**Product brief: flat-pack three-door wardrobe with a mirror**

**Who it is for**
- Households that want hanging space, folded storage and a dressing mirror in one piece of bedroom furniture, in a traditional, moulded style.
- Two people build it at home with a screwdriver and a hammer.

**Storage**
- One hanging bay at least 900 mm wide and 500 mm deep in the clear, with 1,400 mm of free drop below the rail.
- At least five spaces for folded clothes, each 300 mm high or more. Shelf heights can be changed by at least 25 mm up and down.

**Doors and mirror**
- Three hinged doors, each opening at least square to the front, in any order.
- Gaps round the shut doors no wider than 4 mm, and adjustable by the buyer.
- Mirror at least 1,700 × 330 mm. It must hold together if it breaks, and be renewable without a new door.

**Loads**
- Hanging rail: 400 N, spread along it.
- Each shelf and each bay floor: 200 N, spread evenly, with a sag of no more than 1/200 of the span.

**Room and surroundings**
- Fits a space 1,850 mm wide, 750 mm deep and 2,450 mm high, trim and handles included.
- Heated bedroom; the floor is wiped with a damp mop, so no board may stand directly on it.
- Must be tied to the wall, also where a skirting board up to 20 mm thick holds it off.

**Delivery**
- Every packed piece fits a carton 2,400 × 650 mm inside.
- No packed piece over 20 kg; the whole wardrobe no more than 160 kg.

**Volume**
- 6,000 a year.

**Open**
- Construction, processes and suppliers.

# The design

**What the brief fixes first**

The carton keeps every board within 650 mm of width, so neither the carcass nor its back can be one wide sheet. The hanging bay needs 900 mm, which is two doors wide. The loads are modest; stiffness, door clearances and home assembly settle most sizes.

**1. One partition, with a pair of doors on the wide bay**

Two partitions would put a post behind every door joint, but three equal bays in a 1,532 mm interior are only 500 mm wide. One partition gives a shelf bay of 513.5 mm and a hanging bay of 1,002.5 mm. The left and centre doors hinge on their left edges and the right door on its right edge, so the last two open as a pair.

The price is that no post stands behind that pair. I run the wide shelf to the carcass front, where buffers on both doors meet it.

**2. Door width and overall size**

A 330 mm mirror in a frame of 60 mm members, with 1.5 mm of play, needs a door of at least 453 mm. Doors of 600 mm would make the wardrobe 1,964 mm wide. I choose 492 mm, which gives 1,640 mm over the cornice. The height is 2,200 mm: the cornice is screwed on from above, and 250 mm remains for the hand and screwdriver.

**3. Thin boards, thicker where they bend**

All boards are painted MDF. Sides, partition and narrow shelves are 16 mm, top and bottom 18 mm. At 750 kg/m³ a side weighs 0.016 × 0.58 × 2.135 × 750 = 15 kg. In 22 mm it would weigh 20.4 kg and break the limit.

The wide shelf needs more. At a cautious modulus of 2,000 MPa, 200 N sags a 22 mm board by 5 × 200 × 1,002.5³ / (384 × 2,000 × 514,700) = 2.5 mm, against 5 mm allowed. An 18 mm board sags 4.7 mm and leaves almost nothing for creep, which can take even the 22 mm board past the limit if the load stays on.

The floor of the wide bay gets a base support near its middle. A second support stands directly under the partition.

**4. Joints for a screwdriver**

Glued joints would need clamps at home. The main carcass joints use 15 mm cams to draw the boards together and 8 mm dowels to carry the shear. A cam pocket is 12.5 mm deep, which leaves 3.5 mm in a 16 mm board, so outer faces stay whole.

**5. A back in three sheets**

The wide bay's back would be over 1,000 mm wide, so it is two 3 mm sheets joined by a PVC H-strip. The seam is held at bottom, cross rail, wide shelf and top. Without the cross rail it would run free for about 1,650 mm. Nails into the rear edges make the three sheets brace the carcass.

**6. Doors between pilasters**

Fluted pilasters, 22 mm thick, frame the doors. An 18 mm door on 4 mm buffers finishes flush with them. The outer doors use inset hinges on battens that bring the hinge plates level with the pilasters' inner edges. The centre door hangs on the partition with half-overlay hinges. Five hinges hold each door at 448 mm intervals. Hung just 1 mm too high or low, a door already has a 4 mm gap at one end. I therefore pay slightly more for hinge plates with a cam, which moves the door up to 2 mm either way.

Two details decide whether the doors turn:
- The hinge line lies 11.8 mm from the neighbouring edge. A square front corner would swing at 12.9 mm and hit it. With a 5 mm radius it swings at 10.8 mm.
- The open centre door leans towards the left door's path. At 95° it stays about 0.5 mm outside; a 105° hinge would put it about 14 mm inside. The 95° type is therefore essential.

**7. A frame that holds panel or mirror**

An 18 mm slab door weighs 13.5 kg before any mirror. A mitred frame round a 6 mm panel weighs about 7 kg, or 12.5 kg with the mirror. The 369 × 1,916 × 3 mm glass is safety-backed, stands on two setting blocks and is taped to the panel. It lies inside the frame's front opening, so the tape can be cut and the glass renewed from the front.

**8. Clothes rail**

The rail is an oval steel tube, 30 × 15 × 1 mm, set upright. An even 400 N gives 400 × 997 / 8 = 49,900 N·mm; over a section modulus of 471 mm³ that is 106 MPa, under half the yield of S235.

**9. Floor and wall**

Glides hold the sides, supports and plinth 4 mm off the wet floor. Two slotted angles on the top slide out by up to 25 mm to reach the wall past a skirting board.

**Making it at 6,000 a year**

- **Carcass boards:** panel-sawn, bored and painted. This asks for plain rectangles, few drill sizes and material left under blind holes.
- **Plinth, base supports and wide shelf:** also routed; their inside corners are rounded to suit the cutter.
- **Pilasters:** routed with straight flutes that run right through.
- **Door members:** one moulded and grooved section for all, mitred and dowelled.
- **Cornice:** ripped at 45° from 25 mm MDF, which avoids a thick block; oak finish.
- **Handles:** zinc die castings with draft and solid bosses, then drilled and tapped at 96 mm centres.
- **Clothes rail:** sawn tube, chrome plated.
- **Joining strip:** extruded PVC, sawn to length.

**Bought parts**

Mirror, tape, setting blocks, hinges and plates, cams and bolts, dowels, shelf pins, rail supports, buffers, glides, wall angles, screws and nails.

**Assembly**

1. The factory glues each door frame round its panel and fits the mirror.
2. Screw the plinth to the front rail, add base supports and base rail, and lay the bottom on them.
3. Working upright, add partition, wide shelf, cross rail and top.
4. Fit pilasters, battens and hinge plates to the sides, then push on the sides and lock their cams.
5. Lay in the clothes rail while the back is open. Fit the joining strip, square the carcass and nail on the backs.
6. Screw on head strips and cornice. Move the wardrobe into place and fix the wall angles.
7. Insert pins and shelves, clip on the doors and set their gaps.

**Check against the brief**

| Target | Verdict |
|---|---|
| Hanging bay | Met: 1,002.5 mm wide (980.5 mm at the batten), 558 mm deep at the cross rail, 1,573 mm below the tube |
| Folded storage | Met: five spaces, at least 368 mm as set and 304 mm with neighbouring shelves moved together, less about 14 mm right at the pins; steps of 32 mm each way |
| Doors open square, any order | To be tested: the hinges give 95°, but 0.5 mm of clearance can be lost in side adjustment; the centre door needs an opening stop, not in the model yet, which at 90° would leave about 2.3 mm |
| Gaps | Met: 3 mm all round; the hinge screws shift a door sideways and in depth, and the cams in the 15 hinge plates shift it 2 mm up or down |
| Mirror | Size met; safety backing specified; renewable from the front |
| Rail, 400 N | Tube met by calculation: 106 MPa; the end supports and their screws, at 100 N a screw, to be tested |
| Shelves and floors, 200 N | Met by calculation when first loaded: the wide shelf sags 0.25%, the narrow shelves about 0.3% on their four pins, the floors about 0.13% on free spans of 520 mm. Missed by the shelves under a lasting load: Eurocode 5's creep factor of 2.25 for MDF takes them to about 0.8% and 1.0%, against 0.5%. Both kinds must be made stiffer; creep to be tested |
| Space | Met: 1,640 × 641 × 2,200 mm; 661 mm deep with the angles out 20 mm |
| Off the floor | Met: 4 mm |
| Wall fixing | Met: 25 mm of travel for a 20 mm skirting |
| Cartons | Met: longest piece 2,135 mm, widest board 580 mm |
| Mass | Met: about 143 kg; heaviest piece about 15 kg |
| Tools, two people | Met for the wardrobe itself: a screwdriver for screws and cams, a hammer for nails, and glued dowels that need no clamps; a masonry wall also needs a drill, which the brief doesn't list and the client has yet to be asked about |

**Weak spots still open**

- With no post behind the pair, a 200 N push at the handle may bend the mirror door inwards by an estimated 17 to 31 mm, and the plain right door by about 47 mm. The handle stiles must be stiffened, for instance with a steel strip, before release. This needs a test.
- With the doors open and no wall fixing, a pull of roughly 180 N at 1.6 m above the floor could tip the wardrobe. The angles are not optional, and the instructions must tell the buyer to pick fixings that suit the wall.
- Cam bolts have only 11 mm of thread in the boards, and lifting the built wardrobe loads the nailed backs. Both need pull tests.

design.py (build123d, millimetres) builds the pieces and their assembly, and ends with product, the parts list, where each made piece names the folder of its shop programs. Its other words: bodies: what moves as one, the first standing still; joins: how the copies of a body hold; joints: a tree, each at 0 in the pose drawn; holds_by: the pair that keeps a setting, or hand, or load; stops: copies that meet at the end of a range; order: each copy with the way it comes from, and how far; show: about six seconds of the product at work; carries: the load of its use; yearly: how many are made in a year; spec: the ratings, loads, sizes and flows of such a product. Part 1 of 2:

FILE: design.py
"""Three-door flat-pack wardrobe with a mirrored centre door."""
from build123d import *


WIDTH, HEIGHT = 1640, 2200
DEPTH = 580
BOARD = 16
DECK_T, WIDE_SHELF_T = 18, 22  # top and bottom; the wide shelf
SIDE_SET = 3  # the sides stand this far inside the pilasters' outer edges
GLIDE_L, GLIDE_W, GLIDE_H, GLIDE_IN, GLIDE_NOSE = 50, 15, 4, 90, 40
BACK_T, BACK_PLAY = 3, 0.5
STRIP_W, STRIP_WALL, STRIP_SLOT = 15, 1, 3.4  # joining strip of the backs
RELIEF_W, RELIEF_DEPTH = 30, 1.5  # cross rail and wide shelf reach the backs and bridge the strip
END_PLAY = 0.5  # at each end of strip and battens, between bottom and top
BATTEN_W = 64
SHELF_SET, SHELF_PLAY = 66, 3  # the narrow shelves are square and lie either way round
WIDE_SHELF_Z, NOTCH_PLAY, NOTCH_R = 1778, 4, 10  # the wide shelf passes the batten and backs the shut doors
CROSS_Z, CROSS_H, CROSS_T = 940, 96, 22  # thick enough to take the backs' nails
BASE_CLEAR, BASE_NOSE = 28, 250  # the base's rails and the supports' noses clear the floor
FRONT_RAIL_T = 18  # bears the bottom's front edge and holds the plinth
ROD_W, ROD_H, ROD_WALL, ROD_Z, ROD_PLAY = 15, 30, 1, 1700, 0.75  # oval clothes rail 30 x 15

# Trim
PLINTH_H, CUT_W, CUT_H, CUT_R, PLINTH_R = 90, 1276, 20, 30, 3
PLINTH_T = 25
PILASTER_W, FLUTE_PITCH, FLUTE_R, PILASTER_R = 41, 11, 5, 2
PILASTER_T, FLUTE_DEPTH = 22, 2
PROUD = 2  # plinth and head strip beyond the pilasters
HEAD_W = 90
CORNICE_H, CORNICE_R = 45, 20
CORNICE_T, CORNICE_FOOT = 25, 30  # ripped from one sheet, it leans out at 45 degrees
CORNICE_SEAT_D, CORNICE_DOWEL = 12, (4, 20)  # the screws' spot faces; each mitre's dowel, inward and upward

# Doors
DOOR_W, GAP, FRAME_W, EDGE_R, LIP_R = 492, 3, 60, 5, 2
COVES, COVE_R = (43.5, 50), 4  # each cove's foot, from the door's edge
DOOR_T, COVE_DEPTH, BACK_EDGE_R, PANEL_T, MIRROR_T = 18, 2, 1.5, 6, 3
GROOVE_Z, GROOVE_W, GROOVE_DEPTH, PANEL_PLAY = 3.5, 6.2, 8, 0.5
MIRROR_PLAY, BLOCK_L = 1.5, 40  # the mirror lies on the panel, inside the frame, and stands on two blocks
TAPE_W, TAPE_L, TAPE_T, TAPE_PITCH = 25, 1900, 1, 150  # three strips bond the mirror from top to bottom
MITRE_DOWELS = (22, 38)  # from the door's edge
HANDLE_L, HANDLE_W, HANDLE_Z, HANDLE_IN, HANDLE_TOE, HANDLE_R = 110, 16, 987, 26, 2.5, 6
HANDLE_H, HANDLE_WALL, HANDLE_BOSS, HANDLE_DRAFT = 26, 4, 8, 1.5
HANDLE_HOLES, M4, M4_CORE, M4_CLEAR, TAP_DEPTH, CORE_DEPTH = 96, 4, 3.3, 4.5, 9, 12  # standard 96 mm centres
HANDLE_SCREW_L = 25  # engages 7 in the handle

# Fittings, to the 32 mm cabinet system
PITCH, SETBACK = 32, 37
PIN_D, PIN_HOLE, PIN_LEDGE = 5, 10, 4.5
PIN_ROWS = (BATTEN_W + SETBACK, SETBACK + 16 * PITCH)
PIN_LEVELS = [(16 + 12 * k) * PITCH for k in range(4)]
CAM_D, CAM_HOLE, CAM_B, CAM_AXIS = 15, 12.5, 34, 8  # 15 mm cam, 34 mm bolt, which runs 8 under the cam's face in every board
CAM_TURN = 80
BOLT_PILOT, BOLT_HOLE, BOLT_BORE = 5, 12, 8
DOWEL_D, DOWEL_L, DOWEL_IN, DOWEL_AIR, GLUE_PLAY = 8, 30, 10, 1, 0.05
CUP_D, CUP_DEPTH, CUP_HOLE, CUP_K, CUP_SCREWS, CUP_SET, CUP_FLANGE = 35, 11.5, 12.5, 6, 48, 6, 1.2  # 35 mm cup hinge
CUP_PLAY, PIVOT_X, PIVOT_Z, PLATE_T = 0.3, 8.6, 2.8, 2
OPENS, NECK_Z = 95, 10.1  # the cup's rim meets the arm's neck at this angle, where the centre door still clears the left one's sweep
SADDLE_L, SADDLE_W, SADDLE_H, CATCH = 32, 11, 9.2, 0.4  # the arm slides onto the plate's saddle and clicks in behind it
HINGE_LEVELS = [k * 14 * PITCH for k in range(-2, 3)]
INSET = dict(name="Inset", edge=9, screws=37, rise=3, screw="Plate screw")
OVERLAY = dict(name="Overlay", edge=-3.5, screws=39.5, rise=0, screw="Fitting screw")
SUPPORT_SCREWS = (-4, 28)
ANGLE_L, ANGLE_H, ANGLE_W, ANGLE_X, WALL_HOLE, WALL_HOLE_Z = 90, 40, 20, 660, 5.5, 20  # near the ends, in reach from the side
ANGLE_SCREWS, ANGLE_TRAVEL = (24, 56), 25  # the slot lets an angle out to the wall, past a skirting board
PAN_D, PAN_L, PAN_PILOT = 4.2, 16, 3  # the angles' pan-head screws
TRIM_X, TRIM_Y, CORNICE_SCREW, HEAD_SCREW = (-690, -230, 230, 690), (-160, 160), 13, 68
PLINTH_SCREWS, PLINTH_SCREW_Z = range(-700, 701, 280), 46
BATTEN_SCREWS, BATTEN_SCREW_Y = [z + s * 2 * PITCH for z in HINGE_LEVELS for s in (-1, 1)], 44
BUFFER_D, BUFFER_IN = 10, 6.5
CARCASS_ROWS = (PIN_ROWS[0], PIN_ROWS[1] - PITCH), (PIN_ROWS[0] - PITCH, PIN_ROWS[1])  # a joint's cams, then its dowels
SHELF_ROWS = (PIN_ROWS[0] + PITCH, PIN_ROWS[1] - PITCH), PIN_ROWS
PILASTER_ROWS = (-29 * PITCH, 0, 29 * PITCH), (-28 * PITCH, 28 * PITCH)
CROSS_ROWS = [0], (-PITCH, PITCH)
BASE_LEVELS = (74, 74 - PITCH)
BASE_ROWS, FRONT_ROWS = (BASE_LEVELS[:1], BASE_LEVELS[1:]), ((), BASE_LEVELS)
SUPPORT_ROWS = (), (SETBACK + 4 * PITCH, SETBACK + 13 * PITCH)
NAIL_REACH, NAIL_PITCH, NAIL_SPREAD = 960, 160, 220
SCREW_SIZES = {"Cup screw": (3.5, 16, 2.5), "Plate screw": (3.5, 16, 2.5), "Fitting screw": (3.5, 15, 2.5),  # diameter, length, pilot
               "Trim screw": (4, 28, 3), "Batten screw": (4, 35, 3), "Plinth screw": (4, 35, 3)}

# Sizes that follow
OPENING = 3 * DOOR_W + 4 * GAP
BODY_W = OPENING + 2 * PILASTER_W
CARCASS_W = BODY_W - 2 * SIDE_SET
INNER_W = CARCASS_W - 2 * BOARD
TRIM_W = BODY_W + 2 * PROUD
CORNICE_OUT = (WIDTH - TRIM_W) / 2
CORNICE_BACK = CORNICE_T * 2 ** 0.5
CORNICE_SECTION = ((0, 0), (CORNICE_FOOT, 0), (CORNICE_FOOT, CORNICE_BACK - CORNICE_FOOT), (CORNICE_BACK - CORNICE_H, CORNICE_H),
                   (-CORNICE_OUT, CORNICE_H), (-CORNICE_OUT, CORNICE_OUT))
BASE_Z, TOP_Z = GLIDE_H + PLINTH_H, HEIGHT - CORNICE_H - BOARD
FRONT_H = TOP_Z - BASE_Z
MID_Z = BASE_Z + FRONT_H / 2
INNER_H = FRONT_H - 2 * DECK_T
DOOR_H = FRONT_H - 2 * GAP
BUFFER_H = PILASTER_T - DOOR_T
BATTEN_T = (INNER_W - OPENING) / 2
PART_X = -DOOR_W / 2 + CUP_K - OVERLAY["edge"] - BOARD / 2
WALL = dict(left=-INNER_W / 2, narrow=PART_X - BOARD / 2, wide=PART_X + BOARD / 2, right=INNER_W / 2)
NARROW_W, WIDE_W = WALL["narrow"] - WALL["left"], WALL["right"] - WALL["wide"]
WIDE_X = WALL["wide"] + WIDE_W / 2
SHELF_W = NARROW_W - 2 * SHELF_PLAY
NOTCH_W, NOTCH_D = BATTEN_T + NOTCH_PLAY, BATTEN_W + NOTCH_PLAY
BASE_Y, RAIL_H = PIN_ROWS[1], BASE_Z - BASE_CLEAR
SUPPORT_END = BASE_Y - BOARD / 2
TRIM_FRONT = -PILASTER_T - PROUD
RETURN_L = DEPTH - TRIM_FRONT
HEAD_RETURN_Y = DEPTH - (RETURN_L - HEAD_W) / 2
NARROW_BACK_W = CARCASS_W / 2 + PART_X
WIDE_BACK_W = (CARCASS_W - NARROW_BACK_W - STRIP_WALL) / 2
STRIP_X = PART_X + WIDE_BACK_W + STRIP_WALL / 2
PANEL_W, PANEL_H = (size - 2 * (FRAME_W - GROOVE_DEPTH + PANEL_PLAY) for size in (DOOR_W, DOOR_H))
PANEL_FACE = GROOVE_Z + GROOVE_W
MIRROR_W, MIRROR_H = (size - 2 * (FRAME_W + MIRROR_PLAY) for size in (DOOR_W, DOOR_H))
DOOR_DOWELS = [(y, DOOR_T / 2) for y in MITRE_DOWELS]
CUT_X = CUT_W / 2 - (CUT_R ** 2 - (CUT_R - CUT_H) ** 2) ** 0.5  # centre of the cut-out's end arcs
ROD_L = WIDE_W - 2 * (PLATE_T + ROD_PLAY)

X, Y, Z = Vector(1, 0, 0), Vector(0, 1, 0), Vector(0, 0, 1)
ON, UNDER = (Align.CENTER, Align.CENTER, Align.MIN), (Align.CENTER, Align.CENTER, Align.MAX)
FLIP, UPRIGHT, HALF_TURN = Rot(180, 0, 0), Rot(90, 0, 0), Rot(0, 0, 180)


def seat(origin, z, x=None):
    return Location(Plane(origin, x_dir=x, z_dir=z))


def mitre_seats(length, ends=(-1, 1), spots=DOOR_DOWELS):
    return [seat((s * (length / 2 - y), y, z), (s, 1, 0)) for s in ends for y, z in spots]


# Where each board stands
AT = {
    "Left side-1": Pos(-(CARCASS_W - BOARD) / 2, DEPTH / 2, (TOP_Z + GLIDE_H) / 2),
    "Right side-1": Pos((CARCASS_W - BOARD) / 2, DEPTH / 2, (TOP_Z + GLIDE_H) / 2),
    "Partition-1": Pos(PART_X, DEPTH / 2, MID_Z),
    "Bottom-1": Pos(0, DEPTH / 2, BASE_Z + DECK_T / 2),
    "Top-1": Pos(0, DEPTH / 2, TOP_Z - DECK_T / 2),
    "Wide shelf-1": Pos(WIDE_X, DEPTH / 2, WIDE_SHELF_Z),
    "Cross rail-1": Pos(WIDE_X, DEPTH - CROSS_T / 2, CROSS_Z),
    "Base rail-1": Pos(0, BASE_Y, BASE_Z - RAIL_H / 2),
    "Front rail-1": Pos(0, FRONT_RAIL_T / 2, BASE_Z - RAIL_H / 2),
    "Base support-1": Pos(PART_X, 0, 0),
    "Base support-2": Pos(-PART_X, 0, 0),
    "Plinth-1": Pos(0, 0, GLIDE_H) * UPRIGHT,
    "Pilaster-1": seat((-(BODY_W - PILASTER_W) / 2, 0, MID_Z), -Y, -Z),
    "Pilaster-2": seat(((BODY_W - PILASTER_W) / 2, 0, MID_Z), -Y, Z),
    "Hinge batten-1": seat((-(INNER_W - BATTEN_T) / 2, BATTEN_W / 2, MID_Z), X, -Z),
    "Hinge batten-2": seat(((INNER_W - BATTEN_T) / 2, BATTEN_W / 2, MID_Z), -X, Z),
    "Head strip-1": Pos(0, TRIM_FRONT + HEAD_W / 2, TOP_Z + BOARD / 2),
    "Head return-1": seat((-(TRIM_W - HEAD_W) / 2, HEAD_RETURN_Y, TOP_Z + BOARD / 2), Z, -Y),
    "Head return-2": seat(((TRIM_W - HEAD_W) / 2, HEAD_RETURN_Y, TOP_Z + BOARD / 2), Z, Y),
    "Cornice-1": Pos(0, TRIM_FRONT, TOP_Z + BOARD),
    "Left cornice return-1": seat((-TRIM_W / 2, DEPTH - RETURN_L / 2, TOP_Z + BOARD), Z, -Y),
    "Right cornice return-1": seat((TRIM_W / 2, DEPTH - RETURN_L / 2, TOP_Z + BOARD), Z, Y),
}
CORNICE_DOWELS = [AT["Cornice-1"] * at for at in mitre_seats(TRIM_W, spots=[CORNICE_DOWEL])]
SHELVES = [Pos(WALL["left"] + NARROW_W / 2, SHELF_SET + SHELF_W / 2, z + PIN_LEDGE + BOARD / 2) for z in PIN_LEVELS]
BACK_X = (PART_X - NARROW_BACK_W / 2, PART_X + WIDE_BACK_W / 2, (CARCASS_W - WIDE_BACK_W) / 2)
BACKS = [Pos(x, DEPTH + BACK_T / 2, MID_Z) for x in BACK_X]

# A door's origin is the middle of its back; the right door is a left one turned over
DOORS = [Pos(k * (DOOR_W + GAP), -BUFFER_H, MID_Z) * UPRIGHT * Rot(0, 0, turn) for k, turn in ((-1, 0), (0, 0), (1, 180))]
HINGE_STILE, HANDLE_STILE = Pos(-DOOR_W / 2, 0) * Rot(0, 0, -90), Pos(DOOR_W / 2, 0) * Rot(0, 0, 90)
DOOR_RAILS = [door * turn * Pos(0, -DOOR_H / 2) for door in DOORS for turn in (Rot(), HALF_TURN)]
HANDLE_X = (HANDLE_Z - MID_Z, HANDLE_Z - MID_Z, MID_Z - HANDLE_Z)  # along each handle stile
HANDLES = [door * HANDLE_STILE * Pos(x, HANDLE_IN, DOOR_T) for door, x in zip(DOORS, HANDLE_X)]
TAPES = [DOORS[1] * Pos(k * TAPE_PITCH, 0, PANEL_FACE + TAPE_T / 2) for k in (-1, 0, 1)]
BLOCKS = [DOORS[1] * Pos(s * MIRROR_W / 4, -(MIRROR_H + MIRROR_PLAY) / 2, PANEL_FACE + (TAPE_T + MIRROR_T) / 2) for s in (-1, 1)]
HANDLE_SCREWS = [at * Pos(s * HANDLE_HOLES / 2, 0, -DOOR_T) * FLIP for at in HANDLES for s in (-1, 1)]
BUFFERS = [door * Pos(DOOR_W / 2 - HANDLE_IN, s * (DOOR_H / 2 - BUFFER_IN)) for door in DOORS for s in (-1, 1)]
BUFFERS += [Pos(0, 0, WIDE_SHELF_Z - MID_Z) * door * Pos(DOOR_W / 2 - HANDLE_IN, 0) for door in DOORS[1:]]
HUNG = [(INSET, "Hinge batten-1", -OPENING / 2, X), (OVERLAY, "Partition-1", WALL["wide"], X), (INSET, "Hinge batten-2", OPENING / 2, -X)]
HINGES = [[seat((x, -BUFFER_H, MID_Z + z), into, Y) for z in HINGE_LEVELS] for _, _, x, into in HUNG]
AT |= {f"Hinge stile-{n}": door * HINGE_STILE for n, door in enumerate(DOORS, 1)}

# Cam joints: the board that is bored in its edge, the one bored in its face, and the fitting's place
BOLTS, DOWELS = [], []
CAM_SEAT = seat((CAM_AXIS, 0, CAM_B), X, -Z)


def joint(edge, face, origin, into, cam_face, along, cams, dowels):
    BOLTS.extend((edge, face, seat(Vector(origin) + along * k, into, cam_face)) for k in cams)
    DOWELS.extend((edge, face, seat(Vector(origin) + along * k, into, cam_face)) for k in dowels)


for n, (side, s) in enumerate((("Left side-1", -1), ("Right side-1", 1)), 1):
    wall, edge_x, support = s * INNER_W / 2, s * (CARCASS_W - BOARD) / 2, f"Base support-{n}"
    joint("Bottom-1", side, (wall, 0, BASE_Z + DECK_T - CAM_AXIS), X * -s, Z, Y, *CARCASS_ROWS)
    joint("Top-1", side, (wall, 0, TOP_Z - DECK_T + CAM_AXIS), X * -s, -Z, Y, *CARCASS_ROWS)
    joint("Base rail-1", side, (wall, BASE_Y, 0), X * -s, Y, Z, *BASE_ROWS)
    joint("Front rail-1", side, (wall, FRONT_RAIL_T / 2, 0), X * -s, Y, Z, *FRONT_ROWS)
    joint(side, f"Pilaster-{n}", (edge_x, 0, MID_Z), Y, X * -s, Z, *PILASTER_ROWS)
    joint(support, "Front rail-1", (-s * PART_X, FRONT_RAIL_T, 0), Y, X, Z, *BASE_ROWS)
    joint(support, "Base rail-1", (-s * PART_X, SUPPORT_END, 0), -Y, X, Z, *BASE_ROWS)
    joint(support, "Bottom-1", (-s * PART_X, 0, BASE_Z), -Z, X, Y, *SUPPORT_ROWS)
for board, s in (("Bottom-1", -1), ("Top-1", 1)):
    joint("Partition-1", board, (PART_X, 0, MID_Z + s * INNER_H / 2), Z * -s, X, Y, *CARCASS_ROWS)
WIDE_BAY = (("Partition-1", WALL["wide"], X), ("Right side-1", WALL["right"], -X))
for board, wall, into in WIDE_BAY:
    joint("Wide shelf-1", board, (wall, 0, WIDE_SHELF_Z - WIDE_SHELF_T / 2 + CAM_AXIS), into, -Z, Y, *SHELF_ROWS)
    joint("Cross rail-1", board, (wall, DEPTH - CROSS_T + CAM_AXIS, CROSS_Z), into, -Y, Z, *CROSS_ROWS)
CAMS = [(edge, face, at * CAM_SEAT * Rot(0, 0, -CAM_TURN)) for edge, face, at in BOLTS]

# Bought fittings' places
ROD_SUPPORTS = [seat((wall, DEPTH / 2, ROD_Z), into, Z.cross(into)) for _, wall, into in WIDE_BAY]
ANGLES = [Pos(x, DEPTH + (BACK_T + STRIP_SLOT) / 2 + STRIP_WALL, TOP_Z) for x in (-ANGLE_X, ANGLE_X)]  # pushed right in
NARROW_BAY = (("Left side-1", WALL["left"], X), ("Partition-1", WALL["narrow"], -X))
PINS = [(f"Narrow shelf-{n}", board, seat((wall, y, z), into, Z.cross(into)))
        for n, z in enumerate(PIN_LEVELS, 1) for board, wall, into in NARROW_BAY for y in PIN_ROWS]
GLIDE_ROWS = {side: (GLIDE_IN, DEPTH - GLIDE_IN) for side in ("Left side-1", "Right side-1")}
GLIDE_ROWS |= {support: (BASE_NOSE + GLIDE_NOSE, SUPPORT_END - GLIDE_IN) for support in ("Base support-1", "Base support-2")}
GLIDES = [("glides", board, seat((AT[board].position.X, y, GLIDE_H), -Z, Y)) for board, rows in GLIDE_ROWS.items() for y in rows]
GLIDES += [("glides", "Plinth-1", seat((s * (TRIM_W + CUT_W) / 4, -PLINTH_T / 2, GLIDE_H), -Z, X)) for s in (-1, 1)]
NAIL_ROWS = (("Left side-1", 0, NAIL_REACH), ("Partition-1", -BOARD / 4, NAIL_REACH),  # the partition's two rows are staggered
             ("Partition-1", BOARD / 4, NAIL_REACH - NAIL_PITCH // 2), ("Right side-1", 0, NAIL_REACH))
NAIL_X = [x + k * NAIL_SPREAD for x in BACK_X for k in (-1, 0, 1)]
NAIL_LINES = {"Bottom-1": NAIL_X, "Top-1": NAIL_X, "Wide shelf-1": NAIL_X[4:-1], "Cross rail-1": NAIL_X[4:-1]}
NAILS = [seat((AT[board].position.X + dx, DEPTH + BACK_T, MID_Z + z), Y) for board, dx, reach in NAIL_ROWS for z in range(-reach, reach + 1, NAIL_PITCH)]
NAILS += [seat((x, DEPTH + BACK_T, AT[board].position.Z), Y) for board, line in NAIL_LINES.items() for x in line]

# Screws: the piece under the head, the board that takes the thread, and the head's place
SCREWS = {kind: [] for kind in SCREW_SIZES}
for n, ((hinge, board, _, _), places) in enumerate(zip(HUNG, HINGES), 1):
    for at, s in ((at, s) for at in places for s in (-1, 1)):
        head = (CUP_FLANGE + 1.4, s * CUP_SCREWS / 2, hinge["edge"] + CUP_D / 2 + CUP_SET)
        SCREWS["Cup screw"].append(("cups", f"Hinge stile-{n}", at * seat(head, X)))
        SCREWS[hinge["screw"]].append(("plates", board, at * Pos(hinge["screws"], s * PITCH / 2, PLATE_T + hinge["rise"])))
for (board, _, _), at in zip(WIDE_BAY, ROD_SUPPORTS):
    SCREWS["Fitting screw"] += [("support", board, at * Pos(0, y, PLATE_T)) for y in SUPPORT_SCREWS]
SCREWS["Angle screw"] = [("angles", "Top-1", at * Pos(0, -y, PLATE_T)) for at in ANGLES for y in ANGLE_SCREWS]
SCREWS["Plinth screw"] += [("Front rail-1", "Plinth-1", seat((x, FRONT_RAIL_T, PLINTH_SCREW_Z), Y)) for x in PLINTH_SCREWS]
SCREWS["Fitting screw"] += [("glides", board, at * Pos(s * PITCH / 2, 0, GLIDE_H - 1)) for _, board, at in GLIDES for s in (-1, 1)]
for head, cornice, spots in (("Head strip-1", "Cornice-1", TRIM_X), ("Head return-1", "Left cornice return-1", TRIM_Y),
                             ("Head return-2", "Right cornice return-1", TRIM_Y)):
    SCREWS["Trim screw"] += [(head, "Top-1", AT[head] * Pos(x, HEAD_SCREW - HEAD_W / 2, BOARD / 2)) for x in spots]
    SCREWS["Trim screw"] += [(cornice, head, AT[head] * Pos(x, CORNICE_SCREW - HEAD_W / 2, 1.5 * BOARD)) for x in spots]
for batten, side in (("Hinge batten-1", "Left side-1"), ("Hinge batten-2", "Right side-1")):
    SCREWS["Batten screw"] += [(batten, side, AT[batten] * Pos(x, BATTEN_SCREW_Y - BATTEN_W / 2, BATTEN_T / 2)) for x in BATTEN_SCREWS]


def holes(places, d, depth, countersink=0):
    return [(at, d, depth, countersink) for at in places]

def fitting_holes(copy):
    """A board's holes for the bolts, cams, dowels, shelf pins and screws that it takes."""
    def mine(rows, column):
        return [AT[copy].inverse() * row[2] for row in rows if row[column] == copy]

    found = holes(mine(BOLTS, 1), BOLT_PILOT, BOLT_HOLE) + holes([at * FLIP for at in mine(BOLTS, 0)], BOLT_BORE, CAM_B)
    found += holes([at * CAM_SEAT for at in mine(BOLTS, 0)], CAM_D, CAM_HOLE)
    found += holes(mine(DOWELS, 1), DOWEL_D, DOWEL_IN + DOWEL_AIR)
    found += holes([at * FLIP for at in mine(DOWELS, 0)], DOWEL_D, DOWEL_L - DOWEL_IN + DOWEL_AIR)
    found += holes([at * Pos(0, k * PITCH) for at in mine(PINS, 1) for k in (-1, 0, 1)], PIN_D, PIN_HOLE)
    found += holes(mine(SCREWS["Angle screw"], 1), PAN_PILOT, PAN_L)
    for kind, (d, length, pilot) in SCREW_SIZES.items():
        found += holes(mine(SCREWS[kind], 1), pilot, length) + holes(mine(SCREWS[kind], 0), M4_CLEAR, length, 2 * d)
    return found

def bore(rows):
    for at, d, depth, countersink in rows:
        with Locations(at):
            if countersink:
                CounterSinkHole(d / 2, countersink / 2, depth, 90)
            else:
                Hole(d / 2, depth)


def board(x, y, z, copy=None):
    with BuildPart() as part:
        Box(x, y, z)
        if copy:
            bore(fitting_holes(copy))
    return part.part


def make_left_side():
    return board(BOARD, DEPTH, TOP_Z - GLIDE_H, "Left side-1")


def make_right_side():
    return board(BOARD, DEPTH, TOP_Z - GLIDE_H, "Right side-1")


def make_partition():
    return board(BOARD, DEPTH, INNER_H, "Partition-1")


def make_bottom():
    return board(INNER_W, DEPTH, DECK_T, "Bottom-1")


def make_top():
    return board(INNER_W, DEPTH, DECK_T, "Top-1")


def make_wide_shelf():
    with BuildPart() as shelf:
        with BuildSketch():
            Rectangle(WIDE_W, DEPTH)
            with Locations((WIDE_W / 2, -DEPTH / 2)):
                RectangleRounded(2 * NOTCH_W, 2 * NOTCH_D, NOTCH_R, mode=Mode.SUBTRACT)
            with Locations((0, DEPTH / 2 - RELIEF_DEPTH + NOTCH_R)):
                SlotCenterToCenter(RELIEF_W, 2 * NOTCH_R, mode=Mode.SUBTRACT)
        extrude(amount=WIDE_SHELF_T / 2, both=True)
        bore(fitting_holes("Wide shelf-1"))
    return shelf.part


def make_narrow_shelf():
    return board(SHELF_W, SHELF_W, BOARD)


def make_cross_rail():
    with BuildPart() as rail:
        Box(WIDE_W, CROSS_T, CROSS_H)
        with Locations((0, CROSS_T / 2)):
            Box(RELIEF_W, 2 * RELIEF_DEPTH, CROSS_H, mode=Mode.SUBTRACT)
        bore(fitting_holes("Cross rail-1"))
    return rail.part


def make_base_rail():
    return board(INNER_W, BOARD, RAIL_H, "Base rail-1")


def make_front_rail():
    return board(INNER_W, FRONT_RAIL_T, RAIL_H, "Front rail-1")


def make_hinge_batten():
    return board(INNER_H - 2 * END_PLAY, BATTEN_W, BATTEN_T, "Hinge batten-1")


def make_head_strip():
    return board(TRIM_W, HEAD_W, BOARD, "Head strip-1")


def make_head_return():
    return board(RETURN_L - HEAD_W, HEAD_W, BOARD, "Head return-1")


def make_narrow_back():
    return board(NARROW_BACK_W - 2 * BACK_PLAY, BACK_T, FRONT_H - 2 * BACK_PLAY)


def make_wide_back():
    return board(WIDE_BACK_W - 2 * BACK_PLAY, BACK_T, FRONT_H - 2 * BACK_PLAY)


def make_door_panel():
    return board(PANEL_W, PANEL_H, PANEL_T)


def make_mirror():
    return board(MIRROR_W, MIRROR_H, MIRROR_T)


def make_mirror_tape():
    return board(TAPE_W, TAPE_L, TAPE_T)


def make_setting_block():
    return board(BLOCK_L, MIRROR_PLAY, TAPE_T + MIRROR_T)


def make_base_support():
    with BuildPart() as support:
        with BuildSketch(Plane.YZ):
            with Locations((FRONT_RAIL_T, GLIDE_H)):
                Rectangle(SUPPORT_END - FRONT_RAIL_T, PLINTH_H, align=Align.MIN)
            with Locations((0, BASE_CLEAR - 2 * CUT_R)):
                RectangleRounded(2 * BASE_NOSE, 4 * CUT_R, CUT_R, mode=Mode.SUBTRACT)
        extrude(amount=BOARD / 2, both=True)
        bore(fitting_holes("Base support-1"))
    return support.part


def make_plinth():
    with BuildPart() as plinth:
        with BuildSketch():
            Rectangle(TRIM_W, PLINTH_H, align=(Align.CENTER, Align.MIN))
            with Locations((0, CUT_H - CUT_R)):
                SlotCenterToCenter(2 * CUT_X, 2 * CUT_R, mode=Mode.SUBTRACT)
        extrude(amount=PLINTH_T)
        fillet(plinth.edges().filter_by(Axis.X).group_by(Axis.Y)[-1].sort_by(Axis.Z)[-1], PLINTH_R)
        bore(fitting_holes("Plinth-1"))
    return plinth.part


def make_pilaster():
    with BuildPart() as pilaster:
        with BuildSketch(Plane.YZ) as section:
            Rectangle(PILASTER_W, PILASTER_T, align=(Align.CENTER, Align.MIN))
            fillet(section.vertices().group_by(Axis.Y)[-1], PILASTER_R)
            with Locations((0, PILASTER_T + FLUTE_R - FLUTE_DEPTH)), GridLocations(FLUTE_PITCH, 0, 3, 1):
                Circle(FLUTE_R, mode=Mode.SUBTRACT)
        extrude(amount=FRONT_H / 2, both=True)
        bore(fitting_holes("Pilaster-1"))
    return pilaster.part


def mitre(length, ends):
    for s in ends:
        split(bisect_by=Plane((s * length / 2, 0, 0), z_dir=(s, 1, 0)), keep=Keep.BOTTOM)


def mitre_holes(*member):
    return holes(mitre_seats(*member), DOWEL_D, DOWEL_L / 2 + DOWEL_AIR)


def cornice(length, ends, copy):
    with BuildPart() as moulding:
        with BuildSketch(Plane.YZ) as section:
            Polygon(*CORNICE_SECTION, align=None)
            fillet(section.vertices().group_by(Axis.X)[0].sort_by(Axis.Y)[0], CORNICE_R)
        for s in (-1, 1):
            extrude(section.sketch, amount=length / 2 + CORNICE_OUT * (s in ends), dir=X * s)
        mitre(length, ends)
        screws = fitting_holes(copy)
        with Locations(*[at for at, *_ in screws]):  # spot faces
            Cylinder(CORNICE_SEAT_D / 2, CORNICE_H, align=ON, mode=Mode.SUBTRACT)
        bore(screws + mitre_holes(length, ends, [CORNICE_DOWEL]))
    return moulding.part


def make_cornice():
    return cornice(TRIM_W, (-1, 1), "Cornice-1")


def make_left_cornice_return():
    return cornice(RETURN_L, [1], "Left cornice return-1")


def make_right_cornice_return():
    return cornice(RETURN_L, [-1], "Right cornice return-1")


def hinge_holes():
    return holes([Pos(x, CUP_K + CUP_D / 2) * FLIP for x in HINGE_LEVELS], CUP_D, CUP_HOLE) + fitting_holes("Hinge stile-1")


def handle_holes(x):
    return holes([Pos(x + s * HANDLE_HOLES / 2, HANDLE_IN, DOOR_T) for s in (-1, 1)], M4_CLEAR, DOOR_T)


def frame_member(length, more_holes=()):
    """A stile or rail: y runs from the door's edge inward, z from its back to its front."""
    with BuildPart() as member:
        with BuildSketch(Plane.YZ) as section:
            Rectangle(FRAME_W, DOOR_T, align=Align.MIN)
            for step, y in enumerate(COVES, 1):
                with Locations((y - COVE_R, DOOR_T - step * COVE_DEPTH)):
                    RectangleRounded(FRAME_W, DOOR_T, COVE_R, align=Align.MIN, mode=Mode.SUBTRACT)
            fillet(section.vertices().group_by(Axis.X)[0].sort_by(Axis.Y)[-1], EDGE_R)
            fillet(section.vertices().group_by(Axis.X)[0].sort_by(Axis.Y)[0], BACK_EDGE_R)
            fillet(section.vertices().group_by(Axis.X)[-1].sort_by(Axis.Y)[-1], LIP_R)
            with Locations((FRAME_W - GROOVE_DEPTH, GROOVE_Z)):
                Rectangle(GROOVE_DEPTH, GROOVE_W, align=Align.MIN, mode=Mode.SUBTRACT)
        extrude(amount=length / 2, both=True)
        mitre(length, (-1, 1))
        bore([*mitre_holes(length), *more_holes])
    return member.part


def make_door_rail():
    return frame_member(DOOR_W)


def make_hinge_stile():
    return frame_member(DOOR_H, hinge_holes())


def make_handle_stile():
    return frame_member(DOOR_H, handle_holes(HANDLE_X[0]))


def make_right_handle_stile():
    return frame_member(DOOR_H, handle_holes(HANDLE_X[2]))


def handle_hollow(width):
    """The room for the fingers, between the handle's legs and bosses."""
    with BuildPart() as hollow:
        with BuildSketch(Plane.XZ) as side:
            Trapezoid(HANDLE_L - 2 * (HANDLE_TOE + HANDLE_WALL), HANDLE_H - HANDLE_WALL, 90 - HANDLE_DRAFT, align=(Align.CENTER, Align.MIN))
            fillet(side.vertices().group_by(Axis.Y)[-1], HANDLE_R - HANDLE_WALL)
        extrude(amount=width / 2, both=True)
        with BuildSketch(), GridLocations(HANDLE_HOLES, 0, 2, 1):
            Circle(HANDLE_BOSS / 2)
        extrude(amount=HANDLE_H, taper=-HANDLE_DRAFT, mode=Mode.SUBTRACT)
    return hollow.part


def make_handle_casting():
    with BuildPart() as handle:
        with BuildSketch(Plane.XZ) as side:
            Trapezoid(HANDLE_L - 2 * HANDLE_TOE, HANDLE_H, 90 - HANDLE_DRAFT, align=(Align.CENTER, Align.MIN))
            fillet(side.vertices().group_by(Axis.Y)[-1], HANDLE_R)
            Trapezoid(HANDLE_L, HANDLE_WALL, 90 - HANDLE_DRAFT, align=(Align.CENTER, Align.MIN))
            fillet(side.vertices().filter_by_position(Axis.Y, HANDLE_WALL - 0.1, HANDLE_WALL + 0.1), 1)
        extrude(amount=HANDLE_W / 2, both=True)
        with BuildSketch(Plane.YZ):
            Trapezoid(HANDLE_W, HANDLE_H, 90 - HANDLE_DRAFT / 2, align=(Align.CENTER, Align.MIN))
        extrude(amount=HANDLE_L, both=True, mode=Mode.INTERSECT)
        add(handle_hollow(HANDLE_W), mode=Mode.SUBTRACT)
    return handle.part


def make_handle():
    with BuildPart() as handle:
        add(make_handle_casting())
        with GridLocations(HANDLE_HOLES, 0, 2, 1):
            Hole(M4 / 2, TAP_DEPTH)
            Hole(M4_CORE / 2, CORE_DEPTH)
    return handle.part


def make_clothes_rail():
    with BuildPart() as rail:
        with BuildSketch(Plane.YZ):
            SlotOverall(ROD_H, ROD_W, rotation=90)
            SlotOverall(ROD_H - 2 * ROD_WALL, ROD_W - 2 * ROD_WALL, rotation=90, mode=Mode.SUBTRACT)
        extrude(amount=ROD_L / 2, both=True)
    return rail.part


def make_joining_strip():
    with BuildPart() as strip:
        with BuildSketch():
            with GridLocations(0, STRIP_SLOT + STRIP_WALL, 1, 2):
                Rectangle(STRIP_W, STRIP_WALL)
            Rectangle(STRIP_WALL, STRIP_SLOT)
        extrude(amount=INNER_H / 2 - END_PLAY, both=True)
    return strip.part


def turned(*outline):
    with BuildPart() as part:
        with BuildSketch(Plane.XZ):
            Polygon(*outline, align=None)
        revolve(axis=Axis.Z)
    return part.part


def crossed(part, top, width):
    with BuildPart() as screw:
        add(part)
        with Locations((0, 0, top)), PolarLocations(0, 2, angular_range=180):
            Box(width, 1, 3, mode=Mode.SUBTRACT)
    return screw.part


def make_wood_screw(kind):
    d, length, _ = SCREW_SIZES[kind]
    return crossed(turned((0, 0), (0, -length), (0.15, -length), (d / 2, 1.2 * d - length), (d / 2, -d / 2), (d, 0)), 0, d)


def make_handle_screw():
    return crossed(turned((0, 3.1), (0, -HANDLE_SCREW_L), (M4 / 2, -HANDLE_SCREW_L), (M4 / 2, 0), (M4, 0), (M4, 1.4), (2.5, 3.1)), 3.1, M4)


def make_angle_screw():
    return crossed(turned((0, 3.5), (0, -PAN_L), (0.4, -PAN_L), (PAN_D / 2, 0.8 * PAN_D - PAN_L), (PAN_D / 2, 0), (4, 0), (4, 2), (2.6, 3.5)), 3.5, PAN_D)


def make_cam_bolt():
    return crossed(turned((0, -11), (2.2, -11), (3.1, -9), (3.1, 0), (3.75, 0), (3.75, 1.5), (3, 1.5), (3, 24.9), (2, 25.9), (2, 29.9),
                          (3.4, 30.4), (3.4, 31.6), (2.6, 32.4), (0, 32.4)), 32.4, 4)


def make_cam():
    with BuildPart() as cam:
        Cylinder(CAM_D / 2, 12, align=UNDER)
        with Locations((1.1, 0, -3)):  # off-centre track that draws the bolt's head in
            Cylinder(5, 9, align=UNDER, mode=Mode.SUBTRACT)
        with BuildSketch(Plane.XZ), Locations((6.75, -CAM_AXIS)):  # slot for the bolt's neck
            Rectangle(7.5, 4.6)
        revolve(axis=Axis.Z, revolution_arc=200, mode=Mode.SUBTRACT)
        with BuildSketch(Plane.YZ), Locations((0, -12)):  # mouth
            SlotCenterToCenter(8, 7.4, rotation=90)
        extrude(amount=CAM_D, mode=Mode.SUBTRACT)
    return crossed(cam.part, 0, 7.5)


def make_dowel():
    # its glue flutes are left off
    with BuildPart() as dowel:
        Cylinder((DOWEL_D - GLUE_PLAY) / 2, DOWEL_L)
        chamfer(dowel.edges().filter_by(GeomType.CIRCLE), 1)
    return dowel.part


def make_shelf_pin():
    with BuildPart() as pin:
        with BuildSketch(Plane.XZ.offset(-PIN_LEDGE)):  # ledge
            with Locations((0, 7)):
                Rectangle(12, 14)
            fillet(vertices().group_by(Axis.Y)[-1], 3)
        extrude(amount=PLATE_T)
        with Locations((0, PIN_LEDGE - 3)):  # plate; it rises beside the shelf's end, which keeps the pin in
            Box(12, 22, PLATE_T, align=ON)
        with BuildSketch(Plane.YZ):  # rib
            Polygon((PIN_LEDGE - PLATE_T, PLATE_T), (PIN_LEDGE - PLATE_T, 12.6), (PIN_LEDGE - 12.6, PLATE_T), align=None)
        extrude(amount=PLATE_T / 2, both=True)
        Cylinder(PIN_D / 2, 8, align=UNDER)
    return pin.part


def make_nail():
    return turned((0, -19.5), (0.6, -17.5), (0.6, 0), (1.4, 0.2), (1.4, 0.5), (0, 0.5))


def make_glide():
    with BuildPart() as glide:
        with BuildSketch():
            SlotOverall(GLIDE_L, GLIDE_W)
        extrude(amount=GLIDE_H)
        chamfer(glide.edges().group_by(Axis.Z)[-1], 1)
        with Locations((0, 0, GLIDE_H)), GridLocations(PITCH, 0, 2, 1):  # the screw heads lie 1 under the sole
            CounterSinkHole(2, 4.5, GLIDE_H, 90)
    return glide.part


def make_buffer():
    return turned((0, -BUFFER_H), (4.2, -BUFFER_H), (BUFFER_D / 2, 0), (0, 0))


def screw_seats(*places):
    with Locations(*places):
        CounterSinkHole(2.1, 3.5, 6, 90)


def make_rail_support():
    with BuildPart() as support:
        with BuildSketch():
            SlotOverall(ROD_H + 2 * PLATE_T, ROD_W + 2 * PLATE_T + 0.4, rotation=90)
            with Locations((0, 0.2)):
                SlotOverall(ROD_H + 0.4, ROD_W + 0.4, rotation=90, mode=Mode.SUBTRACT)
            with Locations((0, ROD_H / 4)):
                Rectangle(ROD_H, ROD_H, align=(Align.CENTER, Align.MIN), mode=Mode.SUBTRACT)
        extrude(amount=14)
        with BuildSketch(), Locations((0, 10)):
            SlotOverall(ROD_H + 2 * PLATE_T + 20, ROD_W + 2 * PLATE_T + 0.4, rotation=90)
        extrude(amount=PLATE_T)
        screw_seats(*[(0, y, PLATE_T) for y in SUPPORT_SCREWS])
    return support.part


def make_wall_angle():
    with BuildPart() as angle:
        with BuildSketch(Plane.YZ) as side:
            Polygon((0, 0), (0, ANGLE_H), (-PLATE_T, ANGLE_H), (-PLATE_T, PLATE_T), (-ANGLE_L, PLATE_T), (-ANGLE_L, 0), align=None)
            fillet(side.vertices().sort_by_distance((0, 0))[0], 2 * PLATE_T)
            fillet(side.vertices().sort_by_distance((-PLATE_T, PLATE_T))[0], PLATE_T)
        extrude(amount=ANGLE_W / 2, both=True)
        near, far = ANGLE_SCREWS[0], ANGLE_SCREWS[1] + ANGLE_TRAVEL
        with BuildSketch(), Locations((0, -(near + far) / 2)):
            SlotCenterToCenter(far - near, M4_CLEAR, rotation=90)
        extrude(amount=PLATE_T, mode=Mode.SUBTRACT)
        bore(holes([seat((0, 0, WALL_HOLE_Z), Y)], WALL_HOLE, PLATE_T))
    return angle.part


def pivot(hinge):
    return Pos(-PIVOT_X, 0, hinge["edge"] + PIVOT_Z) * UPRIGHT


def saddle(hinge, length, play=0):
    """The dovetail on the mounting plate, or with play, its channel in the arm."""
    with BuildPart() as dovetail:
        with BuildSketch(Plane.YZ.offset(hinge["screws"] - SADDLE_L / 2)), Locations((0, PLATE_T + hinge["rise"] + SADDLE_H / 2)):
            Trapezoid(SADDLE_W + play, SADDLE_H, 82, rotation=180)
        extrude(amount=length)
    return dovetail.part


def make_hinge_plate(hinge):
    x, plate = hinge["screws"], PLATE_T + hinge["rise"]
    with BuildPart() as mount:
        with BuildSketch(), Locations((x, 0)):
            SlotOverall(PITCH + 14, 14, rotation=90)
            Rectangle(38, 16)
        extrude(amount=plate)
        screw_seats((x, -PITCH / 2, plate), (x, PITCH / 2, plate))
        with Locations((x, 9.5, plate)):  # cam for height, in reach beside the arm
            Cylinder(2.4, 2)
        add(saddle(hinge, SADDLE_L))
    return mount.part

def make_hinge_arm(hinge):
    x, plate, pin = hinge["screws"], PLATE_T + hinge["rise"], hinge["edge"] + PIVOT_Z
    neck, roof, tail = pin + NECK_Z, plate + SADDLE_H, x + SADDLE_L / 2
    with BuildPart() as arm:
        with Locations((x - 3, 0, plate)):
            Box(46, 13, 10, align=ON)
        add(saddle(hinge, 2 * SADDLE_L, 0.1), mode=Mode.SUBTRACT)
        with Locations((tail - 8, 0, roof)), GridLocations(0, 4.5, 1, 2):  # slits that free the catch's tongue
            Box(28, 0.5, 2, mode=Mode.SUBTRACT)
        with BuildSketch(Plane.XZ):  # catch
            Polygon((tail, roof), (tail, roof - CATCH), (tail + 1, roof - CATCH), (tail + 4, roof), align=None)
        extrude(amount=2, both=True)
        with Locations((x - 20, 0, plate + 10), (x - 11, 0, plate + 10)):  # screws for side and depth
            Cylinder(3.2, 1.6)
        with BuildSketch(Plane.XZ):  # cranked neck
            Polygon((-PIVOT_X - 2.1, neck), (3, neck), (x - 25, plate + 3), (x - 25, plate + 10), (5, neck + 5), (-PIVOT_X - 2.1, neck + 5), align=None)
            with Locations((-PIVOT_X - 1.35, pin + 6)):
                Rectangle(1.5, 12)
            with Locations((-PIVOT_X, pin)):
                Circle(1.5)
        extrude(amount=3.8, both=True)
        bore(holes([pivot(hinge)], 2.06, 5))
    return arm.part


def make_hinge_cup(hinge):
    middle = hinge["edge"] + CUP_D / 2
    with BuildPart() as cup:
        with BuildSketch(Plane.YZ):  # flange
            with Locations((0, middle)):
                Circle(CUP_D / 2 + CUP_FLANGE)
            with Locations((0, middle + CUP_SET)):
                SlotOverall(62, 13)
                with GridLocations(CUP_SCREWS, 0, 2, 1):
                    Circle(2.1, mode=Mode.SUBTRACT)
        extrude(amount=CUP_FLANGE)
        with Locations(seat((CUP_FLANGE, 0, middle), X)):
            Cylinder((CUP_D - CUP_PLAY) / 2, CUP_DEPTH + CUP_FLANGE, align=UNDER)
            Cylinder((CUP_D - CUP_PLAY) / 2 - 0.6, CUP_DEPTH + 0.6, align=UNDER, mode=Mode.SUBTRACT)
        with Locations(pivot(hinge)):
            Cylinder(1, 14.8)
    return cup.part


def each(part, places):
    return [(at[2] if isinstance(at, tuple) else at) * part for at in places]


if __name__ == "__main__":
    dowel = make_dowel()
    assembly = Compound(children=[
        AT["Left side-1"] * make_left_side(),  # Left side-1
        AT["Right side-1"] * make_right_side(),  # Right side-1
        AT["Partition-1"] * make_partition(),  # Partition-1
        AT["Bottom-1"] * make_bottom(),  # Bottom-1
        AT["Top-1"] * make_top(),  # Top-1
        AT["Wide shelf-1"] * make_wide_shelf(),  # Wide shelf-1
        *each(make_narrow_shelf(), SHELVES),  # Narrow shelf
        AT["Cross rail-1"] * make_cross_rail(),  # Cross rail-1

        AT["Base rail-1"] * make_base_rail(),  # Base rail-1
        AT["Front rail-1"] * make_front_rail(),  # Front rail-1
        *each(make_base_support(), [AT["Base support-1"], AT["Base support-2"]]),  # Base support
        AT["Plinth-1"] * make_plinth(),  # Plinth-1
        *each(make_pilaster(), [AT["Pilaster-1"], AT["Pilaster-2"]]),  # Pilaster
        *each(make_hinge_batten(), [AT["Hinge batten-1"], AT["Hinge batten-2"]]),  # Hinge batten
        AT["Head strip-1"] * make_head_strip(),  # Head strip-1
        *each(make_head_return(), [AT["Head return-1"], AT["Head return-2"]]),  # Head return
        AT["Cornice-1"] * make_cornice(),  # Cornice-1
        AT["Left cornice return-1"] * make_left_cornice_return(),  # Left cornice return-1
        AT["Right cornice return-1"] * make_right_cornice_return(),  # Right cornice return-1
        BACKS[0] * make_narrow_back(),  # Narrow back-1
        *each(make_wide_back(), BACKS[1:]),  # Wide back
        Pos(STRIP_X, DEPTH + BACK_T / 2, MID_Z) * make_joining_strip(),  # Joining strip-1
        Pos(WIDE_X, DEPTH / 2, ROD_Z) * make_clothes_rail(),  # Clothes rail-1
        *each(make_hinge_stile(), [door * HINGE_STILE for door in DOORS]),  # Hinge stile
        *each(make_handle_stile(), [door * HANDLE_STILE for door in DOORS[:2]]),  # Handle stile
        DOORS[2] * HANDLE_STILE * make_right_handle_stile(),  # Right handle stile-1
        *each(make_door_rail(), DOOR_RAILS),  # Door rail
        *each(make_door_panel(), [door * Pos(0, 0, PANEL_FACE - PANEL_T / 2) for door in DOORS]),  # Door panel
        *each(make_mirror_tape(), TAPES),  # Mirror tape
        *each(make_setting_block(), BLOCKS),  # Setting block
        DOORS[1] * Pos(0, 0, PANEL_FACE + TAPE_T + MIRROR_T / 2) * make_mirror(),  # Mirror-1
        *each(make_handle(), HANDLES),  # Handle
        *each(make_handle_screw(), HANDLE_SCREWS),  # Handle screw
        *each(dowel, [rail * at for rail in DOOR_RAILS for at in mitre_seats(DOOR_W)]),  # Mitre dowel
        *each(dowel, CORNICE_DOWELS),  # Cornice dowel
        *each(make_buffer(), BUFFERS),  # Buffer
        *each(make_hinge_plate(INSET), HINGES[0] + HINGES[2]),  # Inset hinge plate
        *each(make_hinge_arm(INSET), HINGES[0] + HINGES[2]),  # Inset hinge arm
        *each(make_hinge_cup(INSET), HINGES[0] + HINGES[2]),  # Inset hinge cup
        *each(make_hinge_plate(OVERLAY), HINGES[1]),  # Overlay hinge plate
        *each(make_hinge_arm(OVERLAY), HINGES[1]),  # Overlay hinge arm
        *each(make_hinge_cup(OVERLAY), HINGES[1]),  # Overlay hinge cup
        *each(make_cam_bolt(), BOLTS),  # Cam bolt
        *each(make_cam(), CAMS),  # Cam
        *each(dowel, [at * Pos(0, 0, DOWEL_L / 2 - DOWEL_IN) for _, _, at in DOWELS]),  # Dowel
        *each(make_shelf_pin(), PINS),  # Shelf pin
        *each(make_rail_support(), ROD_SUPPORTS),  # Rail support
        *each(make_wall_angle(), ANGLES),  # Wall angle
        *each(make_glide(), GLIDES),  # Glide
        *each(make_nail(), NAILS),  # Nail
        *each(make_wood_screw("Cup screw"), SCREWS["Cup screw"]),  # Cup screw
        *each(make_wood_screw("Plate screw"), SCREWS["Plate screw"]),  # Plate screw
        *each(make_wood_screw("Fitting screw"), SCREWS["Fitting screw"]),  # Fitting screw
        *each(make_wood_screw("Trim screw"), SCREWS["Trim screw"]),  # Trim screw
        *each(make_wood_screw("Batten screw"), SCREWS["Batten screw"]),  # Batten screw
        *each(make_wood_screw("Plinth screw"), SCREWS["Plinth screw"]),  # Plinth screw
        *each(make_angle_screw(), SCREWS["Angle screw"]),  # Angle screw
    ])


# Order of assembly: two people build the carcass upright on its base, and nail on the backs before the doors are hung
ROWS = {"Cam bolt": BOLTS, "Cam": CAMS, "Dowel": DOWELS, "Shelf pin": PINS, "Glide": GLIDES} | SCREWS


def names(kind, count, group=0):
    return [f"{kind}-{group * count + k + 1}" for k in range(count)]


def put(copies, way=None, travel=50):
    return {"put": [copies] if isinstance(copies, str) else copies} | ({"from": list(way), "travel": travel} if way else {})


def out_of(at):
    return tuple(round(v, 6) for v in at.z_axis.direction)


def drive(kind, first=None, second=None):
    """Steps that drive the fittings between two pieces home, one step for each direction."""
    ways = {}
    for n, (a, b, at) in enumerate(ROWS[kind], 1):
        if first in (None, a) and second in (None, b):
            ways.setdefault(out_of(at), []).append(f"{kind}-{n}")
    return [put(copies, way) for way, copies in ways.items()]


def lock(face, edge=None):
    return [put(f"Cam-{n}", out_of(at), 15) | {"turn": {"at": list(at.position), "axis": out_of(at), "angle": CAM_TURN}}
            for n, (a, b, at) in enumerate(CAMS, 1) if b == face and edge in (None, a)]


def fitted(copy, way, *more):
    """A board gets its bolts, dowels and glides, and is then pushed onto what stands."""
    group = copy.lower().replace("-", " ")
    steps = [put(copy), *drive("Cam bolt", None, copy), *drive("Dowel", None, copy),
             *drive("Glide", None, copy), *drive("Fitting screw", "glides", copy), *more]
    return [{"group": group, "steps": steps}, put("@" + group, way)]


DOOR_NAMES = ("left door", "centre door", "right door")
FREE_STILES = ("Handle stile-1", "Handle stile-2", "Right handle stile-1")
RETURNS = ("Left cornice return-1", "Right cornice return-1")
GLAZING = (names("Mirror tape", len(TAPES)), names("Setting block", len(BLOCKS)), ["Mirror-1"])
BUFFER_SEATS = [(f"Door rail-{n + 1}", n // 2) for n in range(6)] + [(FREE_STILES[d], d) for d in (1, 2)]  # the member and its door
DOOR_BUFFERS = [[f"Buffer-{n}" for n, (_, door) in enumerate(BUFFER_SEATS, 1) if door == d] for d in range(3)]
PLATES, ARMS, CUPS = ([names(f"{hinge['name']} hinge {part}", len(HINGE_LEVELS), d // 2) for d, (hinge, *_) in enumerate(HUNG)]
                      for part in ("plate", "arm", "cup"))


def plate_steps(d):
    hinge, wall, _, into = HUNG[d]
    return [put(PLATES[d], into), *drive(hinge["screw"], "plates", wall)]


def side_steps(n, side, out, *more):
    pilaster, batten = f"Pilaster-{n}", f"Hinge batten-{n}"
    group, push = fitted(pilaster, -Y)
    return [group, *fitted(side, out, push, *lock(pilaster), put(batten, -out), *drive("Batten screw", batten), *more), *lock(side)]


def mitres(d):
    """The door's four corners: rail, stile, dowels, and the way out of the rail's mitre."""
    stiles = (f"Hinge stile-{d + 1}", FREE_STILES[d])
    return [(f"Door rail-{2 * d + r + 1}", stiles[r != end], names("Mitre dowel", 2, 4 * d + 2 * r + end),
             out_of(DOOR_RAILS[2 * d + r] * mitre_seats(DOOR_W)[2 * end])) for r in (0, 1) for end in (0, 1)]


def door_steps(d):
    name, corners = DOOR_NAMES[d], mitres(d)
    halves = [[put(a[0]), put(a[2], a[3]), put(b[2], b[3]), put(a[1], a[3])] for a, b in (corners[:2], corners[2:])]
    close = corners[1][3]
    return [{"group": name + " half", "steps": halves[1]},
            {"group": name, "steps": [
                *halves[0], put(f"Door panel-{d + 1}", close), put(f"@{name} half", close), *[put(layer, -Y) for layer in GLAZING if d == 1],
                *[put(pair, Y) for pair in map(list, zip(CUPS[d], ARMS[d]))], *drive("Cup screw", None, f"Hinge stile-{d + 1}"),
                put(f"Handle-{d + 1}", -Y), put(names("Handle screw", 2, d), Y), put(DOOR_BUFFERS[d], Y)]},
            put("@" + name, -Y, 100)]  # the arms slide onto their plates from the front; the door is held open meanwhile


def shelf_step(n, at):
    edge = at.position + Vector(-SHELF_W / 2, 0, BOARD / 2)
    return {"put": [f"Narrow shelf-{n}"], "turn": {"at": list(edge), "axis": [0, -1, 0], "angle": 30}, "path": [[35, 0, 10], [0, -650, 0]]}


ORDER = [
    *fitted("Front rail-1", None), *fitted("Plinth-1", -Y), *drive("Plinth screw"),
    *fitted("Base support-1", Y), *fitted("Base support-2", Y), *lock("Front rail-1"),
    *fitted("Base rail-1", Y), *lock("Base rail-1"), *fitted("Bottom-1", Z),
    *fitted("Partition-1", Z, *plate_steps(1), put("Rail support-1", X), *drive("Fitting screw", "support", "Partition-1")), *lock("Bottom-1"),
    put(["Wide shelf-1", "Cross rail-1"], X), *lock("Partition-1"), *fitted("Top-1", Z), *lock("Top-1"),
    *side_steps(1, "Left side-1", -X, *plate_steps(0)),
    *side_steps(2, "Right side-1", X, *plate_steps(2), put("Rail support-2", -X), *drive("Fitting screw", "support", "Right side-1")),
    {"put": ["Clothes rail-1"], "path": [[0, 0, 30], [0, DEPTH, 0]]},  # laid in while the back is still open
    put("Joining strip-1", Y), {"put": ["Wide back-1"], "path": [[-STRIP_W, 0, 0], [0, 50, 0]]},
    {"put": ["Wide back-2"], "path": [[STRIP_W, 0, 0], [0, 50, 0]]}, put("Narrow back-1", Y), put(names("Nail", len(NAILS)), Y),
    *[step for trim in ("Head strip-1", "Head return-1", "Head return-2", "Cornice-1") for step in (put(trim, Z), *drive("Trim screw", trim))],
    *[step for n, (trim, at) in enumerate(zip(RETURNS, CORNICE_DOWELS), 1)
      for step in (put(f"Cornice dowel-{n}", out_of(at)), put(trim, out_of(at)), *drive("Trim screw", trim))],
    put(names("Wall angle", 2), Z), *drive("Angle screw"),
    *drive("Shelf pin"), *[shelf_step(n, at) for n, at in enumerate(SHELVES, 1)],
    *[step for d in range(3) for step in door_steps(d)],
]

WHITE = "#e2e3df paint"
NICKEL = "nickel-plated steel"
BOARDS = ["Left side", "Right side", "Partition", "Bottom", "Top", "Wide shelf", "Narrow shelf", "Cross rail", "Base rail", "Front rail",
          "Base support", "Plinth", "Pilaster", "Hinge batten", "Head strip", "Head return", "Narrow back", "Wide back", "Hinge stile",
          "Handle stile", "Right handle stile", "Door rail", "Door panel"]


def made(pieces, material, finish):
    return {name: {"folder": name.lower().replace(" ", "_"), "material": material, "finish": finish} for name in pieces}


def bought(name, material, finish, grams):
    return {"bought": name, "material": material, "finish": finish, "grams": grams}


product = {
    "name": "Three-door wardrobe with mirror",
    "yearly": 6000,
